**Wheeled educational robot kit with gripper**

**Who and why**
- A lending service sends kits from school to school. Pupils aged ten and up build, program and take apart each robot many times a year, so it gets hard use.
- The robot follows a line, reads colours ahead of it, and picks up, carries and sets down game pieces.

**Volume and price**
- 5,000 kits a year.
- A middle-priced product: cost matters, but not above survival in class.

**Targets**
- Stored with the gripper lowered, it fits a tray 300 long, 240 wide and 120 mm high.
- At most 750 g, ready to run.
- Lifts a 50 g piece, 25 mm wide, from the mat and raises it 50 mm.
- Drives at 0.4 m/s and turns on the spot.
- Runs for 2 hours; the energy store is then changed by hand, without tools.
- Crosses mat edges 2 mm high. Mats are otherwise flat.
- Follows a 20 mm dark line in a daylit room.
- One switch stops every drive, also with a computer plugged in.
- Survives a fall from a 0.7 m table.

**Must fit**
- Building pieces that schools already own: 4 mm holes at 8 mm pitch.
- USB-C for programming.
- The schools' 3.3 V sensors, with four-pin plugs of 2.0 mm pitch. Any of these plugs in any matching port must do no harm.

**Use and care**
- Indoors, dry, 10 to 35 °C.
- Pupils rebuild it with their hands and a few small hand tools. Joints must stay free of play and come apart undamaged.

**The maker**
- A maker of metal and plastic construction kits.
- Its tooling budget is small, so shapes should repeat and share tools.
- Final assembly is one bench with no special jigs.

**Design reasoning**

## What the tasks ask of the axes

A 50 g piece weighs 0.49 N. I plan for a robot of 650 g, so 0.70 kg loaded.

| Axis | Need | Drive, rated |
|---|---|---|
| Each wheel | 0.4 m/s in 0.3 s is 0.93 N, plus 0.35 N rolling: 1.3 N × 33.5 mm / 2 = 0.02 N m | 0.10 N m |
| Lift | 0.49 N × 98 mm + 0.54 N × 40 mm = 0.07 N m | 0.54 N m |
| Grip | 0.49 / (2 × 0.3) = 0.82 N × 70 mm = 0.057 N m | 0.08 N m |

The gripper is taken as 55 g and friction as 0.3. Grip is the tight axis.

## Layout choices

| Question | Taken | Alternative | Why it loses |
|---|---|---|---|
| Drive | two wheels and a ball caster | four driven wheels | two more gearmotors and wheels, less the caster, add about 120 g: 770 g |
| Energy | two 18650 cells, 19 Wh, 94 g | four AA rechargeables, about 10 Wh | 8 W for 2 h needs 16 Wh |
| Lift | arm straight on a servo | parallelogram | keeps the piece level, but needs four free pivots, and our rivets clamp |
| Grip | one moving prong, one fixed | parallel jaws | keep their faces flat on a block, but need a slide or linkage |

The axle lies 24 mm behind the controller's middle and the caster 48 mm ahead of it. The cells go behind the rear channel, within a hand's reach. About the caster they give 0.92 N × 116 mm = 0.107 N m, against 0.49 N × 135 mm = 0.066 N m from a piece at the tips; the controller and drives more than balance the lift servo and gripper. The cells don't tip the robot backwards: about the axle, 94 g × 44 mm is less than the lift servo's 57 g × 112 mm.

## A frame that continues the grid

Two channels, 104 long and 32 high, stand across the robot under the controller, with outer faces 112 apart. The first hole lies 8 mm from each bend's outer face, so the grid runs on from piece to piece. Flanges 13 deep leave 3 mm from a hole to the edge and 3 mm to the start of the bend.

An angle beam under both channels carries the lift servo's bracket in front. Its moment at the front channel is about 0.14 N m. At a pair of holes its section modulus is about 37 mm³, which gives 4 MPa.

## Joints for pupils

Thirty-seven nylon push rivets hold the grid joints. A pin spreads the sleeve's legs to 4.05 mm in a 4.0 mm hole, and their shoulders grip 0.15 mm shorter than the stack, which takes out play. A 0.6 mm gap under the pin's head takes a fingernail. There are two lengths: 3 mm for two sheets, 4 mm for a sheet on a moulding; seats in the grip servo's disc let it take the short ones.

The gripper hangs to one side of the beam, so 1.03 N × 48 mm = 0.05 N m twists those joints. There, M3 flanged screws with serrated nuts take the moment.

## Wheels

Tyres of 67 mm at 150 rpm give π × 0.067 × 2.5 = 0.53 m/s. The gearmotor is a 1:48 unit with an encoder. One unit and one bracket, with its motor holes mirrored, serve both sides. The rim pushes onto the shaft's flats over four crush ribs, each 0.1 mm tight, so it needs no screw. The tyre stretches from 48.8 to 50 mm.

## Gripper

The standard servo stands on end, and its 44 mm disc carries the cradle. The lift goes from 8° below level to upright. At the bottom the prongs clear the mat by 7 mm.

A micro servo turns the long prong. Parallel prongs stand 31.5 mm apart. Bare, they would meet a 25 mm block askew and hold it by one edge, an estimated 10 g. So each carries a foam pad 3.25 mm thick, which leaves 31.5 − 2 × 3.25 = 25 mm between parallel faces. The tips open to about 68 mm.

At its rated torque the prong presses with 0.08 / 0.07 = 1.1 N, so friction on two faces holds 0.69 N. On the 25 × 6.5 mm that both pads cover, 1.1 N is 7 kPa. The foam, which gives 25% at 25 kPa, sinks by about 0.2 mm a pad and evens out small errors in a block's width.

## Seeing the line

Ten infrared pairs at 5 mm pitch span 45 mm, so a 20 mm line always leaves pairs on the mat beside it. A black shroud gives each pair its own cell against daylight. It reaches down to 2.9 mm: lower would catch on mat edges, higher would let in light. The colour sensor looks forward from an outrigger.

## Power and leads

The cells feed the controller through a slide switch. Motors run from the cells and servos from a 5 V converter. USB reaches neither supply, so the switch stops every drive. The servos draw at most 1.5 + 0.6 = 2.1 A of the converter's 3 A. All sixteen four-pin ports supply 3.3 V and share the pin order of the schools' sensors, to which the encoder leads are crimped too. So swapped plugs are harmless; a 5 V sensor has no port.

Motor leads run under the deck. The grip servo's lead passes close to the lift axis, and a loose bight under the deck gives the 20 mm that lifting draws.

## Materials and tooling at 5,000 a year

| Pieces | Material | Process and what it asks |
|---|---|---|
| Channels, angles, brackets, plates, link | aluminium 5052-H32, 1.5 mm | pierced, blanked, all but the plates bent, the link anodised blue; one hole size for the grid, one bend radius |
| Prongs | aluminium 6061-T6 | pierced and blanked; flat, so the harder temper needs no bend |
| Case, panel, buttons, battery box and lid, rims, shroud | ABS | injection moulded; draft and even walls |
| Servo discs, rivets | PA6 | injection moulded |
| Tyres | TPE | injection moulded, stripped off the core |
| Contacts and bridge | phosphor bronze | stamped, formed, nickel plated |
| Cell springs | spring steel | coiled, nickel plated |
| Display bezel | PC | die cut |
| Four boards | FR4 | reflowed, then through-hole parts soldered |

Channel, stand, outrigger and cradle are different sizes of one shape, with the same flange and hole pattern. The beam and the finger's angle share one section.

Gearmotors, servos, caster, cells, display, radio module, connectors, switches, screws and foam pads are bought.

## Building and mending

1. Build the controller, both drives, the battery box on the rear channel, the sensors on the front channel, and the gripper, with the pads stuck to its prongs first.
2. Rivet the channels and drives under the controller.
3. Slide the gripper's beam in from the front; rivet and screw it.
4. Plug in the leads, push on the wheels, insert the cells and slide the lid shut. The battery lead's plug goes in last.

A wheel pulls off to reach its motor's screws. A whole drive comes away with two rivets and its plugs.

## Check against the brief

The model that follows doesn't have the larger caster ball called for below, and release waits for it.

| Target | Verdict |
|---|---|
| Tray 300 × 240 × 120 | met: 263 × 212 × 97.5 with prongs level |
| 750 g | met by estimate: 650 g |
| 50 g piece, 25 mm wide | met by calculation for a round piece held at its middle and for a block, which the pads meet flat: 0.69 N against 0.49 N; friction and the hold on a block to be tested with 50 g |
| Raise 50 mm | met: the tips go from 11 to 139 mm, but the piece tilts about 35° in its first 50 mm |
| 0.4 m/s, turn on the spot | met: 0.53 m/s at the drive's rated speed; each wheel has its own motor, so the two can turn opposite ways |
| 2 hours, changed by hand | met by calculation: 19.2 Wh / 8 W = 2.4 h; sliding lid |
| 2 mm mat edge | to be tested with a run-up: the shroud clears it by 0.9 mm, but the 15 mm caster ball must climb it; **missed** from a standstill with a piece at the tips: the ball then bears about 4.5 N and asks about 0.9 × 4.5 = 4 N of push, but the tyres bear under 3 N. The caster needs a larger ball set further forward; size and place have to be worked out and tested, at the cost of room by the line sensor |
| 20 mm line in daylight | to be tested |
| Colours ahead | not shown: level prongs reach 77 mm past the sensor, so its range has to be tested at that distance and with the arm up |
| One switch | met: it cuts off the cells, and USB feeds neither motors nor servos |
| 0.7 m fall | to be tested |
| Grid, USB-C, 3.3 V sensors | met: 4 mm holes at 8 mm pitch, a USB-C socket, and all sixteen four-pin ports share one pin order |
| 10 to 35 °C | not shown: the heat in the closed case has to be measured at 35 °C |
| Few small hand tools | met: cross-head screwdrivers, a 2 mm hex key, 4 and 5.5 mm spanners |
| One bench, no jigs | to be shown by a trial build; the foam pads are placed by eye |
| Joints without play, reusable | to be tested for wear, the rims' crush ribs too: they yield at the first push, and if wheels work loose, the hubs need a screw |
| Middle price, small tooling budget | not costed: parts, moulds and dies have to be priced before release |

Weak spots, of which the first two stay open:
- The lift has no second bearing beyond the servo's own. If the fall test harms that, the cradle needs one on its far side.
- Neither servo has a brake, so the arm drops when power goes. The buyer has to be asked whether it may; if not, the lift needs a balance spring.
- The low shroud rules out ramps steeper than about 4°.
- The pads cover four holes of each prong, and their foam wears first; a worn pad is peeled off and replaced.

design.py (build123d, millimetres) builds the pieces and their assembly, and ends with product, the parts list, where each made piece names the folder of its shop programs. Its other words: bodies: what moves as one, the first standing still; joins: how the copies of a body hold; joints: a tree, each at 0 in the pose drawn; holds_by: the pair that keeps a setting, or hand, or load; stops: copies that meet at the end of a range; couples: gears, screws, belts and cables; rolls: how it runs on the floor; cables: drawn only; order: each copy with the way it comes from, and how far; show: about six seconds of the product at work; along: threaded on before the wire is fixed; in_place: wound, tied or threaded where it sits; yearly: how many are made in a year; spec: the ratings, loads, sizes and flows of such a product; drives: what moves each axis; tools: tool points with their payload; unit: two parts of one bought reducer or screw. Part 1 of 3:

FILE: design.py
"""Two-wheel classroom robot with a lifting gripper. x is its right, y its front, z up."""
import math

from build123d import *


# ---- Sheet parts
PITCH, HOLE = 8, 4
SHEET, BEND_R = 1.5, 1.5
CORNER_R = 3.9
LEG = 13                                   # a flange with one row of holes, from the outer face
BEAM_LEG = 12.5
PRONG_W = 8.5
SHORT_PRONG, LONG_PRONG = 7, 11            # holes
CHANNEL, STAND, OUTRIGGER, CRADLE = (13, 3), (3, 7), (3, 5), (3, 3)   # web holes along and across the bends
BATTERY_PLATE, FINGER_PLATE = (11, 5), (5, 3)
BEAM_HOLES, ANGLE_HOLES = 21, 3
MOTOR_BRACKET_L, MOTOR_BRACKET_H, MOTOR_BRACKET_HOLES = 48, 30, 5
LIFT_BRACKET_W, LIFT_BRACKET_H, LIFT_BRACKET_LEG, LIFT_BRACKET_HOLES = 28, 80, 20.5, (3, 2)
GRIP_BRACKET_W, GRIP_BRACKET_L, GRIP_BRACKET_HOLES = 24, 48, (3, 1)
LINK_INSET, LINK_FOOT, LINK_ARM, LINK_LEG, LINK_RELIEF = 7.5, 7, 12, 11.25, 3.75
LINK_STEPS = [LINK_INSET + k * PITCH for k in range(4)]
LINK_L = LINK_STEPS[-1] + PITCH / 2
M3_CLEAR, M2_CLEAR, SHAFT_CLEAR = 3.4, 2.4, 7
WINDOW_R, LEAD_NOTCH = 0.8, (4.4, 1.4)     # the notch lets a servo's lead through its window

# ---- Chassis
AXLE_Y, AXLE_Z = -24, 33.5
BELLY, DECK = AXLE_Z - 2 * PITCH, AXLE_Z + 2 * PITCH
FIX, WALL = 6 * PITCH, 7 * PITCH           # outermost rivets and outer faces, from the middle
MOTOR_BRACKET_Y = -2 * PITCH
BEAM_X, BEAM_Y = -5 * PITCH, 4 * PITCH
NOSE_Y = WALL + (OUTRIGGER[1] + 1) * PITCH
CASTER_BALL, CASTER_HOLES, CASTER_FLANGE = 15, 32, 1

# ---- Gripper
LIFT_Y, LIFT_Z, LIFT_ANGLE = 11 * PITCH, 49, 37.5
LIFT_RANGE = (-8, 90)                      # from level
BEAM_SCREWS = [(-FIX, FIX), (-FIX, LIFT_Y)]   # beam to channel and to lift bracket; they bear the arm's side moment
GRIP_U, GRIP_ANGLE = 10, -2.5
CRADLE_X, CRADLE_BACK = 2 * PITCH, -3 * PITCH
PLATE_U = CRADLE_BACK + SHEET + GRIP_BRACKET_L
LINK_X = -3 * PITCH + LINK_FOOT
PIECE_W, PAD = 25, (30, PITCH)
PAD_T = (2 * PITCH - LINK_X - SHEET - PIECE_W) / 2   # the padded prongs close parallel on a game piece
GRIP_FACE = -17.5                          # the grip disc's underside, below the lift axis
SERVO_L, SERVO_W, SERVO_OFFSET, SERVO_HOLES = 40.4, 20, 10, (10, 49)
SERVO_TAB, SERVO_TOP, SERVO_SEAMS, SERVO_END = 2.5, 10.7, (-1.5, -18.5), -25
SERVO_SCREWS, SERVO_SCREW_SEAT = [(x, SERVO_OFFSET + y) for x in (-7.4, 7.4) for y in (-17.6, 17.6)], SERVO_END + 0.8
MICRO_L, MICRO_W, MICRO_OFFSET, MICRO_HOLES = 22.6, 12.2, 5.7, 28
MICRO_TAB, MICRO_SEAM, MICRO_END = 2.3, -14, -17.8
MICRO_SCREWS = [(x, MICRO_OFFSET + y) for x in (-4.4, 4.4) for y in (-9.7, 9.7)]
LIFT_SPLINE, GRIP_SPLINE = (5.9, 25), (4.8, 21)         # servo splines: diameter, teeth
DISC_WEB = 2.5
LIFT_DISC_D, LIFT_DISC_RIM, LIFT_DISC_FLAT, LIFT_HUB = 44, 4, 66, (9.6, 9.5)
GRIP_DISC_D, GRIP_HUB = 31, (7.4, 6.2)
FINGER_RIVETS = [(PITCH, 0), (PITCH, PITCH)]
LIFT_SEAT, GRIP_SEAT = (3.5, 5.5), (1.7, 3)             # screw seat and spline floor, below the disc's face
LIFT_FOOT, LIFT_TOP = (-CRADLE_X - BEAM_X - z for z in (LIFT_HUB[1], LIFT_SEAT[1]))
GRIP_FOOT, GRIP_TOP = (-GRIP_FACE - z for z in (GRIP_HUB[1], GRIP_SEAT[1]))

# ---- Push rivets
SHORT_GRIP, LONG_GRIP = 2 * SHEET, SHEET + 2.5
RIVET_HEAD, RIVET_HEIGHT, RIVET_FLANGE, RIVET_PRY = 7.9, 2, 0.7, 0.6   # the gap under the head's rim takes a nail
RIVET_SHANK, RIVET_SHOULDER, RIVET_SPLAY, RIVET_SLIT, RIVET_NOSE, RIVET_POINT = 3.9, 4.6, 5, 1, 2.5, 1.9
RIVET_PIN, RIVET_BORE, RIVET_MOUTH = 2.45, 2.3, 2.4    # the pin spreads the legs to 4.05, and the flange keeps it captive
RIVET_CLAMP = 0.15                         # how much shorter than the stack the legs' shoulders grip
RIVET_NECK, RIVET_NIB, RIVET_RAMP = 1.8, 0.5, 35       # the pin's neck, the legs' nibs that lie in it, and its release angle

# ---- Wheels
WHEEL_X, WHEEL_ANGLES = 92.5, (28, -3)
TYRE_D, TYRE_W, TYRE_WALL, SHOULDER_R, TYRE_STRETCH = 2 * AXLE_Z, 27, 2.7, 3.6, 1.2
TREADS, GROOVE_W, GROOVE_DEPTH = 28, 0.7, 0.5
TREAD = [[(-0.2, 4.1), (3.8, 3.3), (7.8, 4.1)], [(0.2, 4.1), (2.2, 7.5), (5.7, 9.2)], [(3.5, 5.9), (7.2, 8.5), (9.2, 12.7)]]   # arcs: along, across
RIM_W, RIM_SEAT_D, RIM_LIP_D, RIM_LIP = 25, 50, 52, 1.2
SPOKES, SPOKE_FLOOR, SPOKE_STEP, HUB_FACE, HUB_D = 5, 5, 15, 8.5, 16.6
SPOKE = [(6.5, 1), (16, 2.1), (24.2, 1.8), (24.2, 3.7), (16, 4), (6.5, 2.9)]
HUB_END, HUB_BOSS_D, LUG_R = -16.5, 9.2, 6
TT_SHAFT, TT_FLATS, TT_REACH = 5.4, 3.7, 8              # TT gearmotor shaft
SOCKET_PLAY, CRUSH = 0.2, 0.2                           # across the socket's mouth and its ribs
CRUSH_RIB, CRUSH_SPAN = 0.3, 3.4                        # a three-cornered rib from its middle to its edge, and from rib to rib

# ---- Gearmotors, measured from the output shaft
TT_W, TT_H, TT_REAR, TT_FRONT, TT_WALL = 18.8, 22.4, -11.3, 26, 1.2
TT_SCREWS = [(20.5, z) for z in (-8.75, 8.75)]
TT_NECK, TT_SLEEVE, TT_END, TT_SOCKET_X = 35.5, 56.5, 64, 16
CAN_D, CAN_FLATS, CAN_FRONT, CAN_END = 20, 15, 26.5, 51.5
GEAR_PIN_Y, STAGES = 12, (4, 2, 2, 3)
ENCODER_Y = 52.5
MOTOR_X = WALL + TT_W / 2

# ---- Controller, measured from the deck
DRAFT = 1
CASE_W, CASE_L, CASE_H, CASE_WALL = 84, 104, 28.5, 2
BASE_W, BASE_FLOOR, BASE_H, LEDGE = 104, 2.5, 6.5, 8
CASE_CORNER, CASE_BEVEL, CASE_BLEND = 5.3, 2.2, 1
PCB = 1.6
POWER_Z, MAIN_Z = 5.9, 19.6                # undersides of the boards
POWER_SIZE, MAIN_SIZE, MAIN_NOTCH = (76, 96), (78.6, 98.6), (30.6, 40.6)
POWER_CORNER, MAIN_CORNER, SENSOR_CORNER = 3, 1, 3
CASE_SCREWS = [(x, y) for x in (-34, 34) for y in (-44, 44)]
MAIN_SCREWS = [(x, y) for x in (-20, 20) for y in (-26, 30)]
CASE_SCREW_SEAT = 3.2
STACKS = [(-20, 5.5), (20, 5.5)]           # headers between the boards
STACK_PINS, STACK_PIN_L, STACK_SOCKET_H = 7, 6, 8.5
PORT_X, PORT_Y, HEADER_PITCH, WAFER_PITCH = 31, 5.5, 2.54, 2
SENSOR_PORTS = [(side * PORT_X, PORT_Y + PITCH * (1.5 - k)) for side in (-1, 1) for k in range(4)]
CORNERS = [(-1, -1), (1, -1), (1, 1), (-1, 1)]                    # ports 1 to 4
SERVO_PORTS = [(sx * 33.2, PORT_Y + sy * 18.7) for sx, sy in CORNERS]
ENCODER_PORTS = [(sx * PORT_X, PORT_Y + sy * 25.5) for sx, sy in CORNERS]
MOTOR_PORTS = [(sx * 34.2, PORT_Y + sy * 32.2) for sx, sy in CORNERS]
I2C_PORTS = [(8.4 * (k - 1.5), 41.3) for k in range(4)]
WAFER_WINDOW, SERVO_WINDOW, MOTOR_WINDOW = (12.8, 6), (8.6, 3.8), (6.4, 3.8)
WAFER_W, WAFER_H, WAFER_FLOOR, PLUG_TOP = 5, 6, 1.5, 7.6
HEADER_BASE, HEADER_PIN, HOUSING_H, PLUG_SQUEEZE = 2.5, 0.64, 13, 0.04
BUTTONS, BUTTON, BUTTON_PLAY = [(-25.2, -40), (25.2, -35.6), (25.2, -44.3)], (9.4, 6.6), 0.2
BUTTON_LIFT = 0.3                          # room over a cap's flange, so that the cover never presses its switch
SWITCH_BODY, SWITCH_H, SWITCH_TRAVEL = 3.5, 4.3, 0.25
DISPLAY_Y, DISPLAY_POST_X, BEZEL, BEZEL_T, DISPLAY_WINDOW = -40, 17.5, (27, 10.4), 1, (21.8, 5.6)
USB_X, USB_SHELL, USB_MOUTH, USB_L = -15, (8.94, 3.26), -51.7, 9.17   # USB-C receptacle, GCT USB4085
USB_Z = MAIN_Z - USB_SHELL[1] / 2
JACK_X, JACK, JACK_AXIS = 10.5, (9, 14, 11), 6.5                  # 5.5 x 2.1 barrel socket
JACK_SLOTS = [(JACK_X + x, y - CASE_L / 2) for x, y in ((0, 13.7), (0, 7.7), (4.7, 10.7))]
BOOT_Y, BOOT_END, BOOT_DROOP = -11, 17, 12                        # the plug's strain relief
PANEL_X, PANEL_FACE, PANEL_LIP, PINHOLE = (-25.5, JACK_X - JACK[0] / 2 - 0.2), 0.2 - CASE_L / 2, 1.3, (-23.5, 16)
SPEAKER = (5, 16)
RADIO, RADIO_SIZE, RADIO_H, RADIO_FEED = (-3, -33.5), 15.4, 2.4, (5.5, 5.5)   # ESP32-S3-MINI-1U under the main board
ANTENNA, ANTENNA_Y, ANTENNA_Z = (30, 8, 0.2), -14, 13.5                       # stuck inside the left wall

# ---- Sensors
LINE_SIZE, LINE_Y, LINE_SPACER = (57, 32), 75.5, 7
LINE_SCREWS = [(x, WALL + PITCH - LINE_Y) for x in (-PITCH, PITCH)]
LINE_Z, LINE_SOCKET_Y = BELLY - LINE_SPACER - PCB, 5.5
EYES, EYE_PITCH, EYE_Y, EYE_CELL = 10, 5, 9.6, (3.7, 9.4)        # one cell of the shroud for each infrared pair
SHROUD_SIZE, SHROUD_H = (51.2, 11.8), 6
SHROUD_PEG, SHROUD_PEGS = 2, [(x, 2.2) for x in (-10, 10)]
COLOUR_SIZE, COLOUR_SHIFT, COLOUR_SOCKET_X = (30, 24), -0.5, 8.5
COLOUR_HOLES = [(0, -PITCH), (0, PITCH)]

# ---- Battery box, measured from the face on the plate
BOX_L, BOX_W, BOX_H, BOX_Z = 92, 42.5, 22.5, 28.5
BOX_WALL, BOX_FLOOR, BOX_SEAM, BOX_END, BOX_EDGE_R = 1.5, 1.8, 12.8, 2, 1.2
BOX_LIP, BOX_LIP_H, BOX_LIP_PLAY = (19.2, 20.2), 1.5, 0.1         # the lid slides on a lip along each side: its faces from the middle
BOX_SCREWS = [(x, AXLE_Z - PITCH - BOX_Z) for x in (-4 * PITCH, 4 * PITCH)]
BOX_PEGS = [(x, AXLE_Z + PITCH - BOX_Z) for x in (-2 * PITCH, 2 * PITCH)]
BOX_BOSS, BOX_WELL, BOX_SCREW_SEAT = 8.6, 6.1, 0.1                # the screws' heads lie below the floor, in bosses that reach through the plate
LATCH_W, LATCH_Z, LATCH_STEP, LATCH_LEAD = 12, (17.5, 20.5), 1.3, 1
TOE_Y, TOE_W, TOE_Z, TOE_LEAD = 12.2, 3, (16.5, 18.2), 0.5
CELL_D, CELL_L, CELL_Y = 18.4, 68.5, 9.8                          # protected 18650 cells
CELL_Z = BOX_FLOOR + CELL_D / 2
SPRING_WIRE, SPRING_D, SPRING_COILS, SPRING_FREE, SPRING_L = 0.7, 8, 4, 13, 7   # 4 N on a cell of 65, 12 N on one of 70
PIP_D, PIP_H = 5.6, 0.4                                           # it centres a spring or meets a cell's button
CONTACT_FACES = (-35.9, -35.9 + SPRING_L + CELL_L + PIP_H)
RIB_T, RIB_H, RIB_SPAN, TIE_T, GUSSET_T = 1.8, 16, (6.5, 16.8), 1.2, 1.7
CONTACT_T, CONTACT_R, CONTACT_W, CONTACT_Y, CONTACT_FOOT, CONTACT_HEEL, BRIDGE_WEB = 0.3, 0.6, 8.2, 11.5, 2.4, 11, 4
WIRE_HOLE, WIRE_HOLE_Z = 1.6, 13                                  # in a contact's short leg; the die's pilot uses it too
BARB_W, BARB_Z, BARB_REACH, CONTACT_WINDOW = 2.4, (3.7, 5.5), 1.6, (2.8, 2.1)   # a barb on each rib, and the contact's window that snaps over it
SLIDE_Z, SLIDE_HOLES, SLIDE_TRAVEL, LEAD_HOLE = 7.5, 16.6, 3, (16.6, 4.5)
SLIDE_BODY, SLIDE_PITCH = (12.7, 6.6, 6.4), 4.7

LOW = (Align.CENTER, Align.CENTER, Align.MIN)
CUT, KEEP = Mode.SUBTRACT, Mode.INTERSECT


# ---- Features that many pieces share
def grid(nx, ny, x=0, y=0):
    return [(x + PITCH * (i - (nx - 1) / 2), y + PITCH * (j - (ny - 1) / 2)) for i in range(nx) for j in range(ny)]


def row(count, pitch):
    return [pitch * (k - (count - 1) / 2) for k in range(count)]


def profile(points, plane=Plane.XZ):
    with BuildSketch(plane) as sketch:
        Polygon(*points, align=None)
    return sketch.sketch


def pads(size, spots=((0, 0),), z=0, r=0, plane=Plane.XY):
    """Rectangles (size is a pair) or circles (a diameter) at the spots."""
    with BuildSketch(plane.offset(z)) as sketch:
        with Locations(*spots):
            if not isinstance(size, tuple):
                Circle(size / 2)
            elif r:
                RectangleRounded(*size, r)
            else:
                Rectangle(*size)
    return sketch.sketch


def block(xs, ys, zs, mode=Mode.ADD):
    with Locations((sum(xs) / 2, sum(ys) / 2, sum(zs) / 2)):
        Box(*(abs(b - a) for a, b in (xs, ys, zs)), mode=mode)


def rod(d, start, end, mode=Mode.ADD):
    way = Vector(end) - Vector(start)
    with Locations(Plane(start, z_dir=way)):
        Cylinder(d / 2, way.length, align=LOW, mode=mode)


def turned(points, mode=Mode.ADD):
    revolve(profile(points), Axis.Z, mode=mode)


def both(half):
    return -half, half


def flatted(d, flats, plane):
    """A circle with two flats, which face along the plane's x."""
    with BuildSketch(plane) as sketch:
        Circle(d / 2)
        Rectangle(flats, d, mode=KEEP)
    return sketch.sketch


def spline(size, z, play=0):
    d, teeth = size
    radii = [(d + play) / 2 - 0.25 * (k % 2) for k in range(2 * teeth)]
    return profile([(r * math.cos(math.pi * k / teeth), r * math.sin(math.pi * k / teeth)) for k, r in enumerate(radii)], Plane.XY.offset(z))


# ---- Aluminium pieces
def punch(spots, plane=Plane.XY, size=HOLE, r=0):
    extrude(pads(size, spots, r=r, plane=plane), SHEET, both=True, mode=CUT)


def rounded_outline(corners):
    """corners: x, y and radius."""
    with BuildSketch() as sketch:
        with BuildLine():
            FilletPolyline(*[(x, y) for x, y, _ in corners], radius=[r for _, _, r in corners], close=True)
        make_face()
    return sketch.sketch


def bent_section(width, leg, sides, plane=Plane.YZ):
    """Outer face on the plane's x axis; a leg rises at 0, and with two sides at the width too."""
    reach = width if sides == 2 else 2 * width
    with BuildSketch(plane) as sketch:
        with Locations((reach / 2, leg)):
            RectangleRounded(reach, 2 * leg, BEND_R + SHEET)
            RectangleRounded(reach - 2 * SHEET, 2 * (leg - SHEET), BEND_R, mode=CUT)
        Rectangle(width, leg, align=Align.MIN, mode=KEEP)
    return sketch.sketch


def channel(length, width, leg, columns, rows=1):
    """A C section along x with its web on z = 0, and holes in both flanges."""
    with BuildPart() as part:
        extrude(bent_section(width, leg, 2, Plane.YZ.shift_origin((0, -width / 2, 0))), length / 2, both=True)
        fillet(part.edges().filter_by(Axis.Y).group_by(Axis.Z)[-1], CORNER_R)
        for side in both(width / 2):
            punch(grid(columns, rows, y=PITCH * (rows + 1) / 2), Plane.XZ.offset(side))
    return part.part


def angle(length, top, leg, columns):
    """An L section along x with its corner at the origin, and one row of holes in the top."""
    with BuildPart() as part:
        extrude(bent_section(top, leg, 1), length / 2, both=True)
        fillet(part.edges().filter_by(Axis.Y).group_by(Axis.Z)[-1] + part.edges().filter_by(Axis.Z).group_by(Axis.Y)[-1], CORNER_R)
        punch(grid(columns, 1, y=PITCH))
    return part.part


def perforated_channel(holes):
    along, across = holes
    with BuildPart() as part:
        add(channel(along * PITCH, (across + 1) * PITCH, LEG, along))
        punch(grid(along, across))
    return part.part


def perforated_angle(holes):
    with BuildPart() as part:
        add(angle(holes * PITCH, BEAM_LEG, BEAM_LEG, holes))
        punch(grid(holes, 1, y=PITCH), Plane.XZ)
    return part.part


def perforated_plate(holes):
    with BuildPart() as part:
        extrude(pads((holes[0] * PITCH, holes[1] * PITCH), r=CORNER_R), SHEET)
        punch(grid(*holes))
    return part.part


def prong(holes):
    with BuildPart() as part:
        with BuildSketch():
            SlotCenterToCenter((holes - 1) * PITCH, PRONG_W)
        extrude(amount=SHEET)
        punch(grid(holes, 1))
    return part.part


def make_channel():
    return perforated_channel(CHANNEL)


def make_stand():
    return perforated_channel(STAND)


def make_outrigger():
    return perforated_channel(OUTRIGGER)


def make_cradle():
    return perforated_channel(CRADLE)


def make_beam():
    return perforated_angle(BEAM_HOLES)


def make_finger_angle():
    return perforated_angle(ANGLE_HOLES)


def battery_plate_holes():
    """Diameter and places: two holes of the middle row are opened for the box's bosses."""
    bosses = [(x, 0) for x, _ in BOX_SCREWS]
    return [(HOLE, [spot for spot in grid(*BATTERY_PLATE) if spot not in bosses]), (BOX_BOSS + 0.2, bosses)]


def make_battery_plate():
    with BuildPart() as part:
        add(perforated_plate(BATTERY_PLATE))
        d, bosses = battery_plate_holes()[1]
        punch(bosses, size=d)
    return part.part


def make_finger_plate():
    return perforated_plate(FINGER_PLATE)


def make_short_prong():
    return prong(SHORT_PRONG)


def make_long_prong():
    return prong(LONG_PRONG)


def motor_bracket_holes():
    """Diameter and places in the wall; the motor's holes are symmetric, so that one bracket serves both sides."""
    shaft, drop = AXLE_Y - MOTOR_BRACKET_Y, DECK - AXLE_Z
    screws = [(side * (shaft + y), drop + z) for side in (-1, 1) for y, z in TT_SCREWS]
    spare = (screws[0][0] - PITCH, screws[0][1])
    return [(M3_CLEAR, [*screws, spare]), (SHAFT_CLEAR, [(x, drop) for x in both(shaft)])]


def make_motor_bracket():
    with BuildPart() as part:
        add(angle(MOTOR_BRACKET_L, BEAM_LEG, MOTOR_BRACKET_H, MOTOR_BRACKET_HOLES))
        for d, spots in motor_bracket_holes():
            punch(spots, Plane.XZ, d)
    return part.part


def servo_window(middle, size, end, keyhole=0):
    """Corners and radii of a window. The notch at one end passes the lead, and runs on to a screw that far from the middle."""
    (w, length), (notch, deep) = size, LEAD_NOTCH
    half = [(w / 2, -length / 2, WINDOW_R), (w / 2, length / 2, WINDOW_R), (notch / 2, length / 2, 0.5), (notch / 2, length / 2 + deep, 0.5)]
    if keyhole:
        half += [(M2_CLEAR / 2, length / 2 + deep, 0.4), (M2_CLEAR / 2, keyhole + M2_CLEAR / 2, M2_CLEAR / 2 - 0.1)]
    return [(side * x, middle + end * y, r) for side in (1, -1) for x, y, r in half[::side]]


def lift_bracket_cuts():
    """The window for a standard servo, and its tab holes."""
    y = LIFT_Z + SERVO_OFFSET - BELLY - LIFT_BRACKET_H / 2
    return servo_window(y, (SERVO_W + 0.6, SERVO_L + 0.6), -1), [(x, y + dy) for x in both(SERVO_HOLES[0] / 2) for dy in both(SERVO_HOLES[1] / 2)]


def make_lift_bracket():
    window, holes = lift_bracket_cuts()
    with BuildPart() as part:
        add(channel(LIFT_BRACKET_W, LIFT_BRACKET_H, LIFT_BRACKET_LEG, *LIFT_BRACKET_HOLES))
        extrude(rounded_outline(window), SHEET, both=True, mode=CUT)
        punch(holes)
    return part.part


def grip_bracket_cuts():
    """The window for a micro servo, and the hole for its rear tab."""
    y = GRIP_U - MICRO_OFFSET - (PLATE_U - GRIP_BRACKET_L / 2)
    return servo_window(y, (MICRO_W + 0.4, MICRO_L + 0.4), 1, MICRO_HOLES / 2), [(0, y - MICRO_HOLES / 2)]


def make_grip_bracket():
    window, holes = grip_bracket_cuts()
    with BuildPart() as part:
        add(channel(GRIP_BRACKET_W, GRIP_BRACKET_L, BEAM_LEG, *GRIP_BRACKET_HOLES))
        extrude(rounded_outline(window), SHEET, both=True, mode=CUT)
        punch(holes, size=M2_CLEAR)
    return part.part


def make_blue_link():
    """An L-shaped web with a foot flange along x and a stiffening flange along y."""
    start = BEND_R + SHEET
    with BuildPart() as part:
        extrude(bent_section(LINK_ARM, LINK_LEG, 1, Plane.YZ.offset(LINK_RELIEF)), LINK_L - LINK_RELIEF)
        extrude(bent_section(LINK_ARM, LINK_LEG, 1, Plane.XZ.offset(-LINK_L)), LINK_L - LINK_ARM)
        free = [e for e in part.edges() if abs(e.length - SHEET) < 0.01 and min(e.center().X, e.center().Y) > start and max(e.center().X, e.center().Y) > LINK_L - 0.1]
        fillet(free + part.edges().group_by(Axis.Z)[-1].filter_by(lambda e: abs(e.length - SHEET) < 0.01), CORNER_R)
        punch([(s, LINK_INSET) for s in LINK_STEPS] + [(LINK_INSET, s) for s in LINK_STEPS[1:]])
        punch([(s, LINK_FOOT) for s in LINK_STEPS], Plane.XZ)
        punch([(s, LINK_FOOT) for s in LINK_STEPS[1:]], Plane.YZ)
    return part.part


# ---- Push rivets: the pin wedges the four legs against the holes, their shoulders clamp the stack, and their nibs snap into its neck
def rivet_sleeve(grip):
    tip, shank, shoulder, bore, mouth, neck = -grip - RIVET_NOSE, *(d / 2 for d in (RIVET_SHANK, RIVET_SHOULDER, RIVET_BORE, RIVET_MOUTH, RIVET_NECK))
    bite, flange = RIVET_CLAMP - grip + HOLE / 2, RIVET_HEAD / 2 - 0.25   # the shoulder is a 45 deg cone with its apex at z = bite
    with BuildPart() as part:
        turned([(mouth, 0), (mouth, RIVET_FLANGE - 0.25), (mouth + 0.25, RIVET_FLANGE), (flange - 1, RIVET_FLANGE), (flange, RIVET_FLANGE - RIVET_PRY / 3), (flange, 0),
                (shank, 0), (shank, bite - shank), (shoulder, bite - shoulder), (RIVET_SPLAY / 2, tip + 0.9), (shank - 0.1, tip),
                (neck, tip), (neck, tip + RIVET_NIB), (bore, tip + RIVET_NIB + 0.6), (bore, -0.3)])
        for size in ((RIVET_HEAD, RIVET_SLIT), (RIVET_SLIT, RIVET_HEAD)):
            extrude(pads(size, z=tip), -tip, mode=CUT)
    return part.part


def rivet_pin(grip):
    end, r, neck, head, rim = -grip - RIVET_NOSE, RIVET_PIN / 2, RIVET_NECK / 2, RIVET_HEAD / 2, RIVET_FLANGE + 2 * RIVET_PRY / 3
    ramp = (r - neck) / math.tan(math.radians(RIVET_RAMP))
    with BuildPart() as part:
        with BuildSketch(Plane.XZ):
            with BuildLine():
                Polyline((1, RIVET_HEIGHT), (0, RIVET_HEIGHT), (0, end - RIVET_POINT), (neck - 0.2, end - RIVET_POINT), (r, end - ramp - 0.4), (r, end - ramp),
                         (neck, end), (neck, end + RIVET_NIB + 0.1), (r, end + RIVET_NIB + 0.8), (r, RIVET_FLANGE), (head - 1.3, RIVET_FLANGE), (head, rim), (head, rim + 0.3))
                TangentArc((1, RIVET_HEIGHT), (head, rim + 0.3), tangent=(1, 0))
            make_face()
        revolve(axis=Axis.Z)
    return part.part


def make_short_sleeve():
    return rivet_sleeve(SHORT_GRIP)


def make_long_sleeve():
    return rivet_sleeve(LONG_GRIP)


def make_short_pin():
    return rivet_pin(SHORT_GRIP)


def make_long_pin():
    return rivet_pin(LONG_GRIP)


# ---- Servo discs, with their face on z = 0 and the hub below
def disc_hub(hub, seat, size, head, screw):
    extrude(pads(hub[0], z=-DISC_WEB), DISC_WEB - hub[1], taper=DRAFT)
    extrude(spline(size, -hub[1], 0.04), hub[1] - seat[1], dir=(0, 0, 1), mode=CUT)
    extrude(pads(head), -seat[0], taper=DRAFT, mode=CUT)
    rod(screw, (0, 0, 0), (0, 0, -hub[1]), CUT)


def make_lift_disc():
    r = LIFT_DISC_D / 2
    with BuildPart() as part:
        turned([(0, 0), (r, 0), (r - 0.1, -LIFT_DISC_RIM), (r - 1.7, -LIFT_DISC_RIM), (r - 1.8, -DISC_WEB), (0, -DISC_WEB)])
        disc_hub(LIFT_HUB, LIFT_SEAT, LIFT_SPLINE, 6.2, 3.2)
        with PolarLocations(2 * PITCH, 4), GridLocations(0, PITCH, 1, 3):
            Hole(HOLE / 2)
        with PolarLocations(r, 1, LIFT_DISC_FLAT):   # the flat where the gate is trimmed
            Box(0.6, r, 2 * LIFT_DISC_RIM, mode=CUT)
    return part.part


def make_grip_disc():
    with BuildPart() as part:
        extrude(pads(GRIP_DISC_D), -DISC_WEB, taper=DRAFT)
        disc_hub(GRIP_HUB, GRIP_SEAT, GRIP_SPLINE, 5.3, 2.7)
        with Locations(*[spot for spot in grid(3, 3) if any(spot)]):
            Hole(HOLE / 2)
        # Seats that let the short rivets clamp the finger
        extrude(pads(RIVET_SPLAY + 1, [(x, -y) for x, y in FINGER_RIVETS], -DISC_WEB), DISC_WEB + SHEET - SHORT_GRIP, mode=CUT)
        with Locations((0, 0, -DISC_WEB)), PolarLocations(GRIP_DISC_D / 2 - 2.2, 8, 22.5):   # ejector marks
            Cylinder(1.2, 0.2, mode=CUT)
    return part.part


# ---- Wheels, with z outward from the tyre's middle
def make_rim():
    half, seat, lip = RIM_W / 2, RIM_SEAT_D / 2, RIM_LIP_D / 2
    with BuildPart() as part:
        with BuildSketch(Plane.XY.offset(SPOKE_FLOOR)):
            with PolarLocations(0, SPOKES):
                Polygon(*SPOKE, align=None)
                Polygon(*[(r, -w) for r, w in reversed(SPOKE)], align=None)
        extrude(amount=half - SPOKE_FLOOR, taper=2.5)
        with BuildSketch(Plane.XZ):   # the dish of the spokes
            with BuildLine():
                Polyline((seat, 11.8), (seat, RIM_W), (0, RIM_W), (0, HUB_FACE), (HUB_D / 2, HUB_FACE))
                Polyline((HUB_D / 2, HUB_FACE), (SPOKE_STEP - 0.1, 10.4), (SPOKE_STEP, 10.8))
                ThreePointArc((SPOKE_STEP, 10.8), (20, 11.6), (seat, 11.8))
            make_face()
        revolve(axis=Axis.Z, mode=CUT)
        turned([(23.8, -half), (lip, -half), (lip, RIM_LIP - half - 0.1), (seat, RIM_LIP - half), (seat, half - RIM_LIP), (lip, half - RIM_LIP + 0.1), (lip, half),
                (24.4, half), (23.8, half - 1), (23.6, SPOKE_FLOOR), (22.6, SPOKE_FLOOR)])
        extrude(pads(HUB_D, z=SPOKE_FLOOR), HUB_FACE - SPOKE_FLOOR, taper=2)
        extrude(pads(HUB_BOSS_D + 0.6, z=SPOKE_FLOOR), HUB_END - SPOKE_FLOOR, taper=DRAFT)
        with Locations((0, 0, HUB_FACE)), PolarLocations(LUG_R, SPOKES, 180 / SPOKES):
            Hole(1.3, 2.2)
        floor = HUB_END + TT_REACH
        extrude(flatted(TT_SHAFT + SOCKET_PLAY, TT_FLATS + SOCKET_PLAY, Plane.XY.offset(HUB_END)), TT_REACH, taper=0.6, mode=CUT)
        # Four ribs press on the TT shaft's flats; their sharp edges give way before the hub does
        with BuildSketch(Plane.XY.offset(HUB_END)):
            with PolarLocations(0, 2), Locations(*[((CRUSH - TT_FLATS) / 2 - CRUSH_RIB, y) for y in both(CRUSH_SPAN / 2)]):
                RegularPolygon(CRUSH_RIB, 3)
        extrude(amount=TT_REACH)
        turned([(0, HUB_END), (TT_SHAFT / 2 + 0.4, HUB_END), (TT_FLATS / 2 - 0.2, HUB_END + 1), (0, HUB_END + 1)], CUT)
        turned([(0, floor), (1.6, floor), (2, HUB_FACE), (0, HUB_FACE)], CUT)
    return part.part


def tyre_crown(inset):
    """The outer section of the tyre, filled to the axis."""
    with BuildSketch(Plane.XZ) as sketch:
        Rectangle(TYRE_D / 2 - inset, TYRE_W - 2 * inset, align=(Align.MIN, Align.CENTER))
        fillet(sketch.vertices().group_by(Axis.X)[-1], SHOULDER_R - inset)
    return sketch.sketch


def tread_cutter():
    """One repeat of the curled grooves on both sides of the middle."""
    with BuildPart() as part:
        with BuildSketch(Plane.YZ.offset(TYRE_D / 2 - 3)):
            for side in (-1, 1):
                for arc in TREAD:
                    SlotArc(Edge.make_three_point_arc(*[(s - 4, side * w) for s, w in arc]), GROOVE_W)
        extrude(amount=4)
    return part.part


def make_tyre():
    r, half, seat, lip, bead = TYRE_D / 2, TYRE_W / 2, (RIM_SEAT_D - TYRE_STRETCH) / 2, RIM_LIP_D / 2, RIM_W / 2 - RIM_LIP
    inside = [(lip + 0.9, half), (lip, half - 0.9), (lip, bead), (seat, bead), (seat, bead - 2.2), (lip + 1, bead - 2.2), (lip + 2.4, half - TYRE_WALL),
              (r - TYRE_WALL - 1.3, half - TYRE_WALL), (r - TYRE_WALL, half - TYRE_WALL - 1.3)]   # hollow
    with BuildPart() as part:
        revolve(tyre_crown(0), Axis.Z)
        turned([(r - 1, -0.4), (r, -0.6), (r, 0.6), (r - 1, 0.4)], CUT)
        cutter = tread_cutter()
        with PolarLocations(0, TREADS, 100 / TREADS):
            add(cutter, mode=CUT)
        revolve(tyre_crown(GROOVE_DEPTH), Axis.Z)   # the grooves' floor
        turned([(0, half), *inside, *[(x, -z) for x, z in reversed(inside)], (0, -half)], CUT)
    return part.part


# ---- Controller
def case_body(inset, z):
    """The bevelled, eight-sided body of the cover from z up, so far inside its skin."""
    with BuildPart() as part:
        with BuildSketch(Plane.XY.offset(z)) as plan:
            Rectangle(CASE_W - 2 * inset, CASE_L - 2 * inset)
            chamfer(plan.vertices(), CASE_CORNER - 0.6 * inset)
        extrude(amount=CASE_H - inset - z, taper=DRAFT)
        chamfer(part.edges().group_by(Axis.Z)[-1], CASE_BEVEL - 0.6 * inset)
        if not inset:
            fillet(part.edges() - part.edges().group_by(Axis.Z)[0], CASE_BLEND)
    return part.part


def usb_opening():
    return pads(tuple(s + 0.4 for s in USB_SHELL), [(USB_X, USB_Z)], CASE_L / 2, 1.6, Plane.XZ)


def sound_holes():
    with BuildSketch(Plane.XZ.offset(-CASE_L / 2)) as sketch:
        with Locations(SPEAKER):
            Circle(0.5)
            for ring in (1, 2):
                with PolarLocations(2.1 * ring, 6 * ring):
                    Circle(0.5)
    return sketch.sketch


def rear_notch():
    """One notch in the rear wall takes the panel and the barrel socket."""
    (left, right), top = PANEL_X, POWER_Z + PCB + JACK[2] + 0.2
    return profile([(left - 0.2, BASE_H), (2 * JACK_X - right + 0.2, BASE_H), (2 * JACK_X - right, top), (right, top), (right, USB_Z), (left, USB_Z)], Plane.XZ.offset(CASE_L / 2))


def make_cover():
    ceiling = CASE_H - CASE_WALL
    with BuildPart() as part:
        add(case_body(0, LEDGE))
        extrude(pads((CASE_W, CASE_L), z=BASE_H, r=1.2), LEDGE - BASE_H)
        add(case_body(CASE_WALL, BASE_H), mode=CUT)
        # Bosses for the boards and the base
        for spots, foot, d, pilot, deep in ((CASE_SCREWS, POWER_Z + PCB, 5.9, 2.3, 18), (MAIN_SCREWS, MAIN_Z + PCB, 4.6, 1.75, 5.5)):
            extrude(pads(d, spots, ceiling), foot - ceiling, taper=0.6)
            extrude(pads(pilot, spots, foot), deep, taper=0.6, mode=CUT)
        # Windows in the top
        for size, spots, r in ((WAFER_WINDOW, SENSOR_PORTS + ENCODER_PORTS, 0.3), (WAFER_WINDOW[::-1], I2C_PORTS, 0.3), (SERVO_WINDOW, SERVO_PORTS, 0.3), (MOTOR_WINDOW, MOTOR_PORTS, 0.3),
                               (tuple(s + 2 * BUTTON_PLAY for s in BUTTON), BUTTONS, 1), (DISPLAY_WINDOW, [(0, DISPLAY_Y)], 0.3)):
            extrude(pads(size, spots, CASE_H, r), -CASE_WALL, mode=CUT)
        extrude(pads(tuple(s + 0.2 for s in BEZEL), [(0, DISPLAY_Y)], CASE_H, 1.1), -BEZEL_T, mode=CUT)
        # Openings in the rear and front walls
        for opening in (rear_notch(), usb_opening()):
            extrude(opening, -CASE_WALL - 0.6, mode=CUT)
        extrude(sound_holes(), CASE_WALL + 0.6, mode=CUT)
    return part.part


def make_port_panel():
    """It closes the cover's notch; its lip lies behind the cover's wall and stands in a slot of the base."""
    (left, right), face = PANEL_X, PANEL_FACE
    with BuildPart() as part:
        extrude(profile([(left - 0.1, BASE_H + 0.05), (right, BASE_H + 0.05), (right, USB_Z - 0.05), (left + 0.1, USB_Z - 0.05)], Plane.XZ.offset(-face)), -CASE_WALL - 0.05)
        block((left - 2, right), (face + CASE_WALL + 0.05, face + CASE_WALL + PANEL_LIP), (BASE_FLOOR + 0.2, USB_Z - 0.05))
        block((left + 1, right - 1.5), (face + 1.8, face + 2 * CASE_WALL), (BASE_H + 1.5, USB_Z - 3.5), CUT)
        extrude(usb_opening(), -2 * CASE_WALL, mode=CUT)
        extrude(pads(1.2, [PINHOLE], CASE_L / 2, plane=Plane.XZ), -2 * CASE_WALL, mode=CUT)
    return part.part


def make_base():
    with BuildPart() as part:
        extrude(pads((BASE_W, CASE_L), r=4), BASE_FLOOR)
        extrude(pads((CASE_W, CASE_L), z=BASE_FLOOR, r=1.2), BASE_H - BASE_FLOOR, taper=DRAFT)
        extrude(pads((CASE_W - 2 * CASE_WALL, CASE_L - 2 * CASE_WALL), z=BASE_H, r=1), BASE_FLOOR - BASE_H, taper=DRAFT, mode=CUT)
        # Tabs that pilot the cover, and hollow bosses for the screws
        inner = CASE_W / 2 - CASE_WALL
        for size, spots in (((1.5, 12), [(x, y) for x in both(inner - 0.75) for y in both(24)]), ((12, 1.5), [(-FIX / 2, CASE_L / 2 - CASE_WALL - 0.75), (FIX / 2, 0.75 + CASE_WALL - CASE_L / 2)])):
            extrude(pads(size, spots, BASE_FLOOR), LEDGE + 0.5 - BASE_FLOOR, taper=DRAFT)
        extrude(pads((PANEL_X[1] - PANEL_X[0], 1.4), [(sum(PANEL_X) / 2, CASE_WALL + PANEL_LIP + 0.95 - CASE_L / 2)], BASE_FLOOR), POWER_Z - BASE_FLOOR, taper=DRAFT)
        extrude(pads(8.8, CASE_SCREWS, BASE_FLOOR), POWER_Z - BASE_FLOOR, taper=DRAFT)
        extrude(pads(6, CASE_SCREWS), CASE_SCREW_SEAT, taper=DRAFT, mode=CUT)
        extrude(pads(3.1, CASE_SCREWS), POWER_Z, mode=CUT)
        # Rivet holes in the flanges, with ejector marks between them
        extrude(pads(HOLE, [(x, y) for x in both(FIX) for y in row(7, 2 * PITCH)]), BASE_FLOOR, mode=CUT)
        extrude(pads(6, [(x, y) for x in both(FIX - 1) for y in row(6, 2 * PITCH)], BASE_FLOOR), -0.1, mode=CUT)
    return part.part


def make_button():
    height = CASE_H - MAIN_Z - PCB - SWITCH_H
    with BuildPart() as part:
        extrude(pads(tuple(s + 1.4 for s in BUTTON), r=1.2), height - CASE_WALL - BUTTON_LIFT)
        extrude(pads(BUTTON, r=0.8), height, taper=DRAFT)
    return part.part


def make_bezel():
    with BuildPart() as part:
        extrude(pads(BEZEL, r=1), BEZEL_T)
        extrude(pads(DISPLAY_WINDOW, r=0.3), BEZEL_T, mode=CUT)
    return part.part


def make_main_board():
    with BuildPart() as part:
        with BuildSketch() as plan:
            Rectangle(MAIN_SIZE[0], 2 * MAIN_NOTCH[1])
            Rectangle(2 * MAIN_NOTCH[0], MAIN_SIZE[1])
            fillet(plan.vertices(), MAIN_CORNER)
        extrude(amount=PCB)
        extrude(pads(2.4, MAIN_SCREWS), PCB, mode=CUT)
    return part.part


def make_power_board():
    with BuildPart() as part:
        extrude(pads(POWER_SIZE, r=POWER_CORNER), PCB)
        for size, spots in ((3.2, CASE_SCREWS), ((3, 1), JACK_SLOTS[:2]), ((1, 3), JACK_SLOTS[2:])):
            extrude(pads(size, spots, r=0.49), PCB, mode=CUT)
    return part.part


def make_line_board():
    with BuildPart() as part:
        extrude(pads(LINE_SIZE, r=SENSOR_CORNER), PCB)
        extrude(pads(3.2, LINE_SCREWS), PCB, mode=CUT)
        extrude(pads(SHROUD_PEG, SHROUD_PEGS), PCB, mode=CUT)
    return part.part


def make_shroud():
    """It hangs under the line board and keeps daylight and its neighbours' light from each infrared pair."""
    with BuildPart() as part:
        extrude(pads(SHROUD_SIZE, [(0, EYE_Y)], r=1), -SHROUD_H, taper=0.6)
        extrude(pads(EYE_CELL, [(x, EYE_Y) for x in row(EYES, EYE_PITCH)], r=0.4), -SHROUD_H, taper=-0.6, mode=CUT)
        # Two ears with pegs that are glued into the board
        extrude(pads((3, 3.6), [(x, y + 0.3) for x, y in SHROUD_PEGS], r=1), -1.2, taper=DRAFT)
        extrude(pads(SHROUD_PEG - 0.1, SHROUD_PEGS), PCB, taper=2)
    return part.part


def make_colour_board():
    with BuildPart() as part:
        extrude(pads(COLOUR_SIZE, [(COLOUR_SHIFT, 0)], r=SENSOR_CORNER), PCB)
        extrude(pads(HOLE, COLOUR_HOLES), PCB, mode=CUT)
    return part.part


# ---- Battery box
def box_ribs():
    """Middles of the ribs that carry the contacts, left and right."""
    return [face + side * (CONTACT_T + RIB_T / 2) for side, face in zip((-1, 1), CONTACT_FACES)]


def box_end_openings():
    """In the left end: the switch's slot and screw holes, and the lead's hole."""
    with BuildSketch(Plane.YZ.offset(-BOX_L / 2)) as sketch:
        with Locations((0, SLIDE_Z)):
            Rectangle(3.8 + SLIDE_TRAVEL, 3.6)
            with GridLocations(SLIDE_HOLES, 0, 2, 1):
                Circle(M2_CLEAR / 2)
        with Locations(LEAD_HOLE):
            RectangleRounded(4, 2.2, 1)
    return sketch.sketch


def latch_window():
    """Its way through the right end, and the step that the barb catches on."""
    end, (low, high) = BOX_L / 2, LATCH_Z
    return [(end - BOX_END - 0.3, low), (end, low), (end, high + 0.6), (end - LATCH_STEP, high + 0.6), (end - LATCH_STEP, high), (end - BOX_END - 0.3, high)]


def toe_windows():
    return pads((TOE_W + 0.4, TOE_Z[1] - TOE_Z[0] + 0.3), [(y, sum(TOE_Z) / 2) for y in both(TOE_Y)], -BOX_L / 2, plane=Plane.YZ)


def lid_end():
    """What the box's right end takes of the lid's length."""
    end = BOX_L / 2
    return [(end - BOX_END - 0.1, BOX_SEAM), (end + 1, BOX_SEAM), (end + 1, BOX_H), (end - BOX_END - 0.2, BOX_H)]


def barb_pins():
    """The mould's pins that come up through the floor to form the barbs' undersides."""
    spots = [(x - side * (RIB_T / 2 + 0.7), y) for side, x in zip((-1, 1), box_ribs()) for y in both(CONTACT_Y)]
    return pads((1.2, BARB_W), spots, BARB_Z[0])

def make_battery_box():
    end = BOX_L / 2
    with BuildPart() as part:
        extrude(pads((BOX_L, BOX_W), z=BOX_SEAM, r=2), -BOX_SEAM, taper=0.6)
        extrude(pads((BOX_L, BOX_W), z=BOX_SEAM, r=2), BOX_H - BOX_SEAM, taper=0.6)
        fillet(part.edges().group_by(Axis.Z)[-1], BOX_EDGE_R)
        extrude(profile([(-BOX_L, BOX_SEAM), (end - BOX_END - 0.05, BOX_SEAM), (end - BOX_END + 0.06, BOX_H), (-BOX_L, BOX_H)]), BOX_W, both=True, mode=CUT)
        extrude(pads((BOX_L - BOX_WALL - BOX_END, BOX_W - 2 * BOX_WALL), [((BOX_WALL - BOX_END) / 2, 0)], BOX_H), BOX_FLOOR - BOX_H, taper=0.6, mode=CUT)
        # Ribs for the contacts and between the cells
        ribs, (near, far) = box_ribs(), RIB_SPAN
        extrude(pads((RIB_T + 0.3, far - near), [(x, y) for x in ribs for y in both((near + far) / 2)], BOX_FLOOR), RIB_H + 1.2 - BOX_FLOOR, taper=0.6)
        extrude(pads((2 * RIB_T, CONTACT_W + 0.2), [(x, y) for x in ribs for y in both(CONTACT_Y)], RIB_H), 2, mode=CUT)
        extrude(pads((4 * PITCH, 1.3), [(0, 0)], BOX_FLOOR), 8, taper=0.6)
        # The lips that guide the lid
        (inner, outer), top = BOX_LIP, BOX_SEAM + BOX_LIP_H
        lip = [(inner - 0.12, BOX_FLOOR), (outer, BOX_FLOOR), (outer, BOX_SEAM), (outer - 0.04, top), (inner, top)]
        for side in (-1, 1):
            extrude(profile([(side * y, z) for y, z in lip], Plane.YZ.offset(ribs[0])), end - 1 - ribs[0], dir=(1, 0, 0))
        # Each rib is tied to the side wall, and a gusset behind the cell leads its blow into the end wall
        tie = BOX_W / 2 - far
        extrude(pads((TIE_T, tie), [(x, y) for x in ribs for y in both(far + tie / 2 - 0.8)], BOX_FLOOR), BOX_SEAM - 0.3 - BOX_FLOOR, taper=0.6)
        for side, x in zip((-1, 1), ribs):
            wall, (low, high) = side * (end - 1), BARB_Z
            extrude(pads((abs(wall - x), GUSSET_T), [((wall + x) / 2, y) for y in both(TOE_Y)], BOX_FLOOR), CONTACT_HEEL - 0.4 - BOX_FLOOR, taper=0.6)
            barb = [(x - side * reach, z) for reach, z in ((0, low), (BARB_REACH, low), (BARB_REACH, low + 0.4), (RIB_T / 2, high), (0, high))]
            for y in both(CONTACT_Y):
                extrude(profile(barb, Plane.XZ.offset(y)), BARB_W / 2, both=True)
        extrude(barb_pins(), -BARB_Z[0], mode=CUT)
        # On the back: bosses that bear on the channel, and pegs that pass through plate and channel
        extrude(pads(BOX_BOSS, BOX_SCREWS), 0.05 - SHEET, taper=DRAFT)
        extrude(pads(BOX_WELL, BOX_SCREWS, BOX_SCREW_SEAT), BOX_FLOOR, taper=-DRAFT, mode=CUT)
        extrude(pads(M3_CLEAR, BOX_SCREWS), SHEET, both=True, mode=CUT)
        extrude(pads(HOLE - 0.1, BOX_PEGS), -2 * SHEET - 0.5, taper=DRAFT)
        chamfer(part.edges().group_by(Axis.Z)[0], 0.5)
        extrude(profile(latch_window()), LATCH_W / 2 + 0.3, both=True, mode=CUT)
        # Left end: two pointed toes that hook into the lid, and the openings
        extrude(pads((1.6, TOE_W + 0.3), [(BOX_WALL + 0.8 - end, y) for y in both(TOE_Y)], BOX_FLOOR), TOE_Z[1] - BOX_FLOOR, taper=0.6)
        toes = pads((TOE_W - 0.2, TOE_Z[1] - TOE_Z[0]), [(y, sum(TOE_Z) / 2) for y in both(TOE_Y)], 0.2 + TOE_LEAD - end, plane=Plane.YZ)
        extrude(toes, BOX_WALL + 0.4)
        extrude(toes, -TOE_LEAD, taper=45)
        extrude(box_end_openings(), BOX_WALL + 0.5, mode=CUT)
    return part.part


def make_battery_lid():
    end, ceiling = BOX_L / 2, BOX_H - BOX_WALL
    with BuildPart() as part:
        extrude(pads((BOX_L, BOX_W), z=BOX_SEAM, r=2), BOX_H - BOX_SEAM, taper=0.6)
        fillet(part.edges().group_by(Axis.Z)[-1], BOX_EDGE_R)
        extrude(pads((BOX_L + 4, BOX_W - 2 * BOX_WALL), [(2 + BOX_WALL, 0)], BOX_SEAM, 0.6), ceiling - BOX_SEAM, taper=0.6, mode=CUT)
        extrude(pads((BOX_L, 2 * (BOX_LIP[1] + BOX_LIP_PLAY)), [(end + box_ribs()[0] - 0.5, 0)], BOX_SEAM), BOX_LIP_H + BOX_LIP_PLAY, taper=1.5, mode=CUT)
        extrude(profile(lid_end()), BOX_W, both=True, mode=CUT)
        # The tongue's barb lets go when a thumb presses the grip lines; its corners lead it into the window
        top, tip, half = LATCH_Z[1] - 0.1, end - 0.1, LATCH_W / 2
        extrude(profile([(end - 4.6, ceiling), (end - 3.8, top - 1.2), (tip, top - 1.2), (tip, top - 0.1), (end - 0.8, top + 0.5), (end - 0.95, top + 0.5), (end - 0.95, top),
                         (end - BOX_END - 0.18, top), (end - BOX_END - 0.19, ceiling)]), half, both=True)
        for side in (-1, 1):
            extrude(profile([(tip - LATCH_LEAD, side * half), (tip, side * (half - LATCH_LEAD)), (tip, side * half)], Plane.XY.offset(top)), 2, both=True, mode=CUT)
        for k in range(4):
            extrude(pads((0.6, 3 + 1.4 * k), [(32.5 + 1.4 * k, 0)], BOX_H), -0.25, mode=CUT)
        extrude(toe_windows(), BOX_WALL + 0.5, mode=CUT)
    return part.part


def contact_line():
    """The middle line of a contact: a saddle over a rib at x = 0, with its long leg towards +x."""
    side, top = RIB_T / 2 + CONTACT_T / 2, RIB_H + CONTACT_R
    return [(-side, CONTACT_HEEL), (-side, top), (side, top), (side, CONTACT_FOOT)]


def contact_window_z():
    return BARB_Z[0] - 0.1 + CONTACT_WINDOW[1] / 2


def contact_strip(legs):
    """legs: the y of each long leg, with its pip and its window."""
    with BuildPart() as part:
        with BuildSketch(Plane.XZ):
            with BuildLine():
                FilletPolyline(*contact_line(), radius=CONTACT_R + CONTACT_T / 2)
            trace(line_width=CONTACT_T)
        extrude(amount=max(legs) + CONTACT_W / 2, both=True)
        for x, mode in ((RIB_T / 2 + CONTACT_T, Mode.ADD), (RIB_T / 2, CUT)):
            extrude(pads(PIP_D + 2 * PIP_H, [(y, CELL_Z) for y in legs], x, plane=Plane.YZ), PIP_H, taper=45, mode=mode)
        extrude(pads(CONTACT_WINDOW, [(y, contact_window_z()) for y in legs], r=0.2, plane=Plane.YZ), RIB_T, mode=CUT)
        extrude(pads(WIRE_HOLE, [(y, WIRE_HOLE_Z) for y in legs], plane=Plane.YZ), -RIB_T, mode=CUT)
    return part.part


def make_cell_contact():
    return contact_strip([0])


def make_cell_bridge():
    with BuildPart() as part:
        add(contact_strip(both(CONTACT_Y)))
        block((-RIB_T, RIB_H), both(CONTACT_Y - CONTACT_W / 2), (CONTACT_HEEL + BRIDGE_WEB, RIB_H + 1), CUT)
        block((0, RIB_H), both(CONTACT_Y - CONTACT_W / 2), (0, RIB_H), CUT)
    return part.part


def make_cell_spring():
    with BuildPart() as part:
        extrude(pads(SPRING_D), SPRING_L)
        Hole(SPRING_D / 2 - SPRING_WIRE)
    return part.part


# ---- Bought gearmotor; x points to the wheel, y to the encoder
def gearbox_half(side):
    half = TT_W / 2
    with BuildPart() as part:
        with BuildSketch(Plane.YZ) as plan:
            with Locations(((TT_REAR + TT_FRONT) / 2, 0)):
                Rectangle(TT_FRONT - TT_REAR, TT_H)
            fillet(plan.vertices().group_by(Axis.X)[0], 4.5)
        extrude(amount=half, both=True)
        fillet(part.faces().filter_by(Axis.X).edges(), 0.4)
        extrude(pads((3.6, 1.2), [(-1.5, z) for z in both(TT_H / 2)], -half, plane=Plane.YZ), 0.8, mode=CUT)   # pry notches
        extrude(flatted(TT_H, TT_W - 1.6, Plane.XZ.offset(-TT_FRONT)), TT_FRONT - TT_NECK)
        block(both(1.4), (TT_REAR - 5, TT_REAR), both(2.5))
        rod(2.8, (-half, TT_REAR - 2.7, 0), (half, TT_REAR - 2.7, 0), CUT)
        block((half - 1, half + 2), (TT_FRONT + 3, TT_FRONT + 6), both(2.5))
        extrude(pads((TT_FRONT - TT_REAR - 2 * TT_WALL, TT_H - 2 * TT_WALL), [((TT_REAR + TT_FRONT) / 2, 0)], r=3.3, plane=Plane.YZ), half - TT_WALL, both=True, mode=CUT)
        extrude(flatted(CAN_D, CAN_FLATS, Plane.XZ.offset(-CAN_FRONT)), CAN_FRONT - TT_NECK, mode=CUT)
        rod(6, (0, TT_FRONT - 2, 0), (0, CAN_FRONT, 0), CUT)
        extrude(pads(4.6, TT_SCREWS, plane=Plane.YZ), half, both=True)
        for d, spots, reach in ((3.2, TT_SCREWS, half), (TT_SHAFT + 0.1, [(0, 0)], half), (2, [(GEAR_PIN_Y, 0)], half - 0.4)):
            extrude(pads(d, spots, plane=Plane.YZ), reach, both=True, mode=CUT)
        split(bisect_by=Plane.YZ, keep=Keep.TOP if side > 0 else Keep.BOTTOM)
    return part.part


def make_gearbox_outer():
    return gearbox_half(1)


def make_gearbox_inner():
    return gearbox_half(-1)


def encoder_cover(side):
    with BuildPart() as part:
        extrude(flatted(24, TT_W - 0.4, Plane.XZ.offset(-TT_NECK)), TT_NECK - TT_SLEEVE)
        chamfer(part.edges().group_by(Axis.Y)[0], 0.5)
        extrude(pads((0.4, 0.8), [(0, z) for z in both(12)], plane=Plane.XZ.offset(-TT_NECK)), TT_NECK - TT_SLEEVE, mode=CUT)   # the open seam
        extrude(flatted(21.6, TT_W - 0.4, Plane.XZ.offset(-TT_SLEEVE)), TT_SLEEVE - TT_END)
        block((0, TT_SOCKET_X), (ENCODER_Y - 0.5, TT_END), both(8.3))
        with Locations(*[(4, TT_SLEEVE - 2, z) for z in both(10.9)]):
            Sphere(1.1)
        for y, size in ((TT_NECK + 3, (2.6, 1.6)), (TT_NECK + 11, (6, 5))):
            extrude(pads(size, [(y, z) for z in both(3.6)], TT_W / 2 - 1.1, plane=Plane.YZ), 1, mode=CUT)
        extrude(flatted(CAN_D, CAN_FLATS, Plane.XZ.offset(-TT_NECK)), TT_NECK - CAN_END, mode=CUT)
        extrude(flatted(19.2, CAN_FLATS + 1, Plane.XZ.offset(-CAN_END)), CAN_END - TT_END + 1.2, mode=CUT)
        block((0, TT_SOCKET_X), (ENCODER_Y, ENCODER_Y + PCB + WAFER_W + 0.1), both(7.3), CUT)
        block((TT_W / 2, TT_SOCKET_X - 4), (ENCODER_Y - 1, ENCODER_Y), both(7), CUT)
        split(bisect_by=Plane.YZ, keep=Keep.TOP if side > 0 else Keep.BOTTOM)
    return part.part


def make_encoder_cover_outer():
    return encoder_cover(1)


def make_encoder_cover_inner():
    return encoder_cover(-1)


def make_motor_can():
    with BuildPart() as part:
        extrude(flatted(CAN_D, CAN_FLATS, Plane.XZ.offset(-CAN_FRONT)), CAN_FRONT - CAN_END)
        rod(6, (0, TT_FRONT - 1, 0), (0, ENCODER_Y, 0))
        rod(13.4, (0, CAN_FRONT + 1, 0), (0, CAN_END - 2, 0), CUT)
        rod(2.06, (0, TT_FRONT - 1, 0), (0, ENCODER_Y, 0), CUT)
    return part.part


def make_motor_rotor():
    """Shaft with pinion, armature, commutator and the encoder's magnet disc."""
    with BuildPart() as part:
        for d, y0, y1 in ((2, 21, 59.5), (4.4, 20.5, 24.5), (4, CAN_FRONT + 1.1, CAN_END - 2.1), (12.8, 30, 43), (13, 56, 59)):
            rod(d, (0, y0, 0), (0, y1, 0))
    return part.part


def compound_gear(wheel, pinion, bore):
    """Wheel and pinion as (diameter, from x, to x), at their pitch circles."""
    with BuildPart() as part:
        for d, x0, x1 in (wheel, pinion):
            rod(d, (x0, 0, 0), (x1, 0, 0))
        rod(bore + 1.8, (wheel[2], 0, 0), (wheel[2] + 0.3, 0, 0))
        rod(bore + 0.08, (-TT_W, 0, 0), (TT_W, 0, 0), CUT)
    return part.part


def make_crown_gear():
    with BuildPart() as part:
        add(compound_gear((19, 2.3, 4.3), (7.9, -0.4, 2.3), 2))
        extrude(pads(4, z=4.3, plane=Plane.YZ), TT_W / 2 - TT_WALL - 4.4)
        rod(2.08, (-TT_W, 0, 0), (TT_W, 0, 0), CUT)
    return part.part


def make_second_gear():
    return compound_gear((15.9, -0.2, 1.7), (7.9, -3.4, -0.2), TT_SHAFT)


def make_third_gear():
    return compound_gear((15.9, -2.9, -0.8), (5.9, -8.1, -2.9), 2)


def make_gear_pin():
    with BuildPart() as part:
        rod(2, (0.4 - TT_W / 2, 0, 0), (TT_W / 2 - 0.4, 0, 0))
    return part.part


def make_output_shaft():
    """Along z from the gearbox's middle, with the last gear."""
    seat = WHEEL_X + HUB_END - MOTOR_X
    with BuildPart() as part:
        rod(TT_SHAFT, (0, 0, -TT_W / 2), (0, 0, seat))
        rod(17.9, (0, 0, -8.1), (0, 0, -3.5))
        rod(7, (0, 0, 2.1), (0, 0, 8.1))
        extrude(flatted(TT_SHAFT, TT_FLATS, Plane.XY.offset(seat)), TT_REACH)
        chamfer(part.edges().group_by(Axis.Z)[-1], 0.4)
    return part.part


def make_encoder_board():
    """With its two Hall sensors, and the socket's solder joints on its back."""
    with BuildPart() as part:
        extrude(flatted(19, CAN_FLATS + 0.8, Plane.XZ.offset(-ENCODER_Y)), -PCB)
        block((0, TT_SOCKET_X), (ENCODER_Y, ENCODER_Y + PCB), both(7.2))
        rod(4, (0, ENCODER_Y, 0), (0, ENCODER_Y + PCB, 0), CUT)
        extrude(pads((3, 1.6), [(0, 5.5), (-5.5, 0)], plane=Plane.XZ.offset(-ENCODER_Y - PCB)), -1.1)
        extrude(pads(1.4, [(TT_SOCKET_X - 5.3, z) for z in row(6, WAFER_PITCH)], plane=Plane.XZ.offset(-ENCODER_Y)), 0.9, taper=25)
    return part.part


# ---- Bought servos; z is the output's axis, and the tabs lie on z = 0
def servo_output(size, foot, top, screw):
    with BuildPart() as part:
        rod(size[0] + 2, (0, 0, foot - 6), (0, 0, foot - 3))
        rod(size[0], (0, 0, foot - 3), (0, 0, foot))
        extrude(spline(size, foot), top - foot, dir=(0, 0, 1))
        rod(screw, (0, 0, top - 7), (0, 0, top), CUT)
    return part.part


def servo_bearing(size, foot):
    rod(size[0] + 2.2, (0, 0, foot - 6.05), (0, 0, foot - 2.95), CUT)
    rod(size[0] + 0.08, (0, 0, foot - 3), (0, 0, foot), CUT)
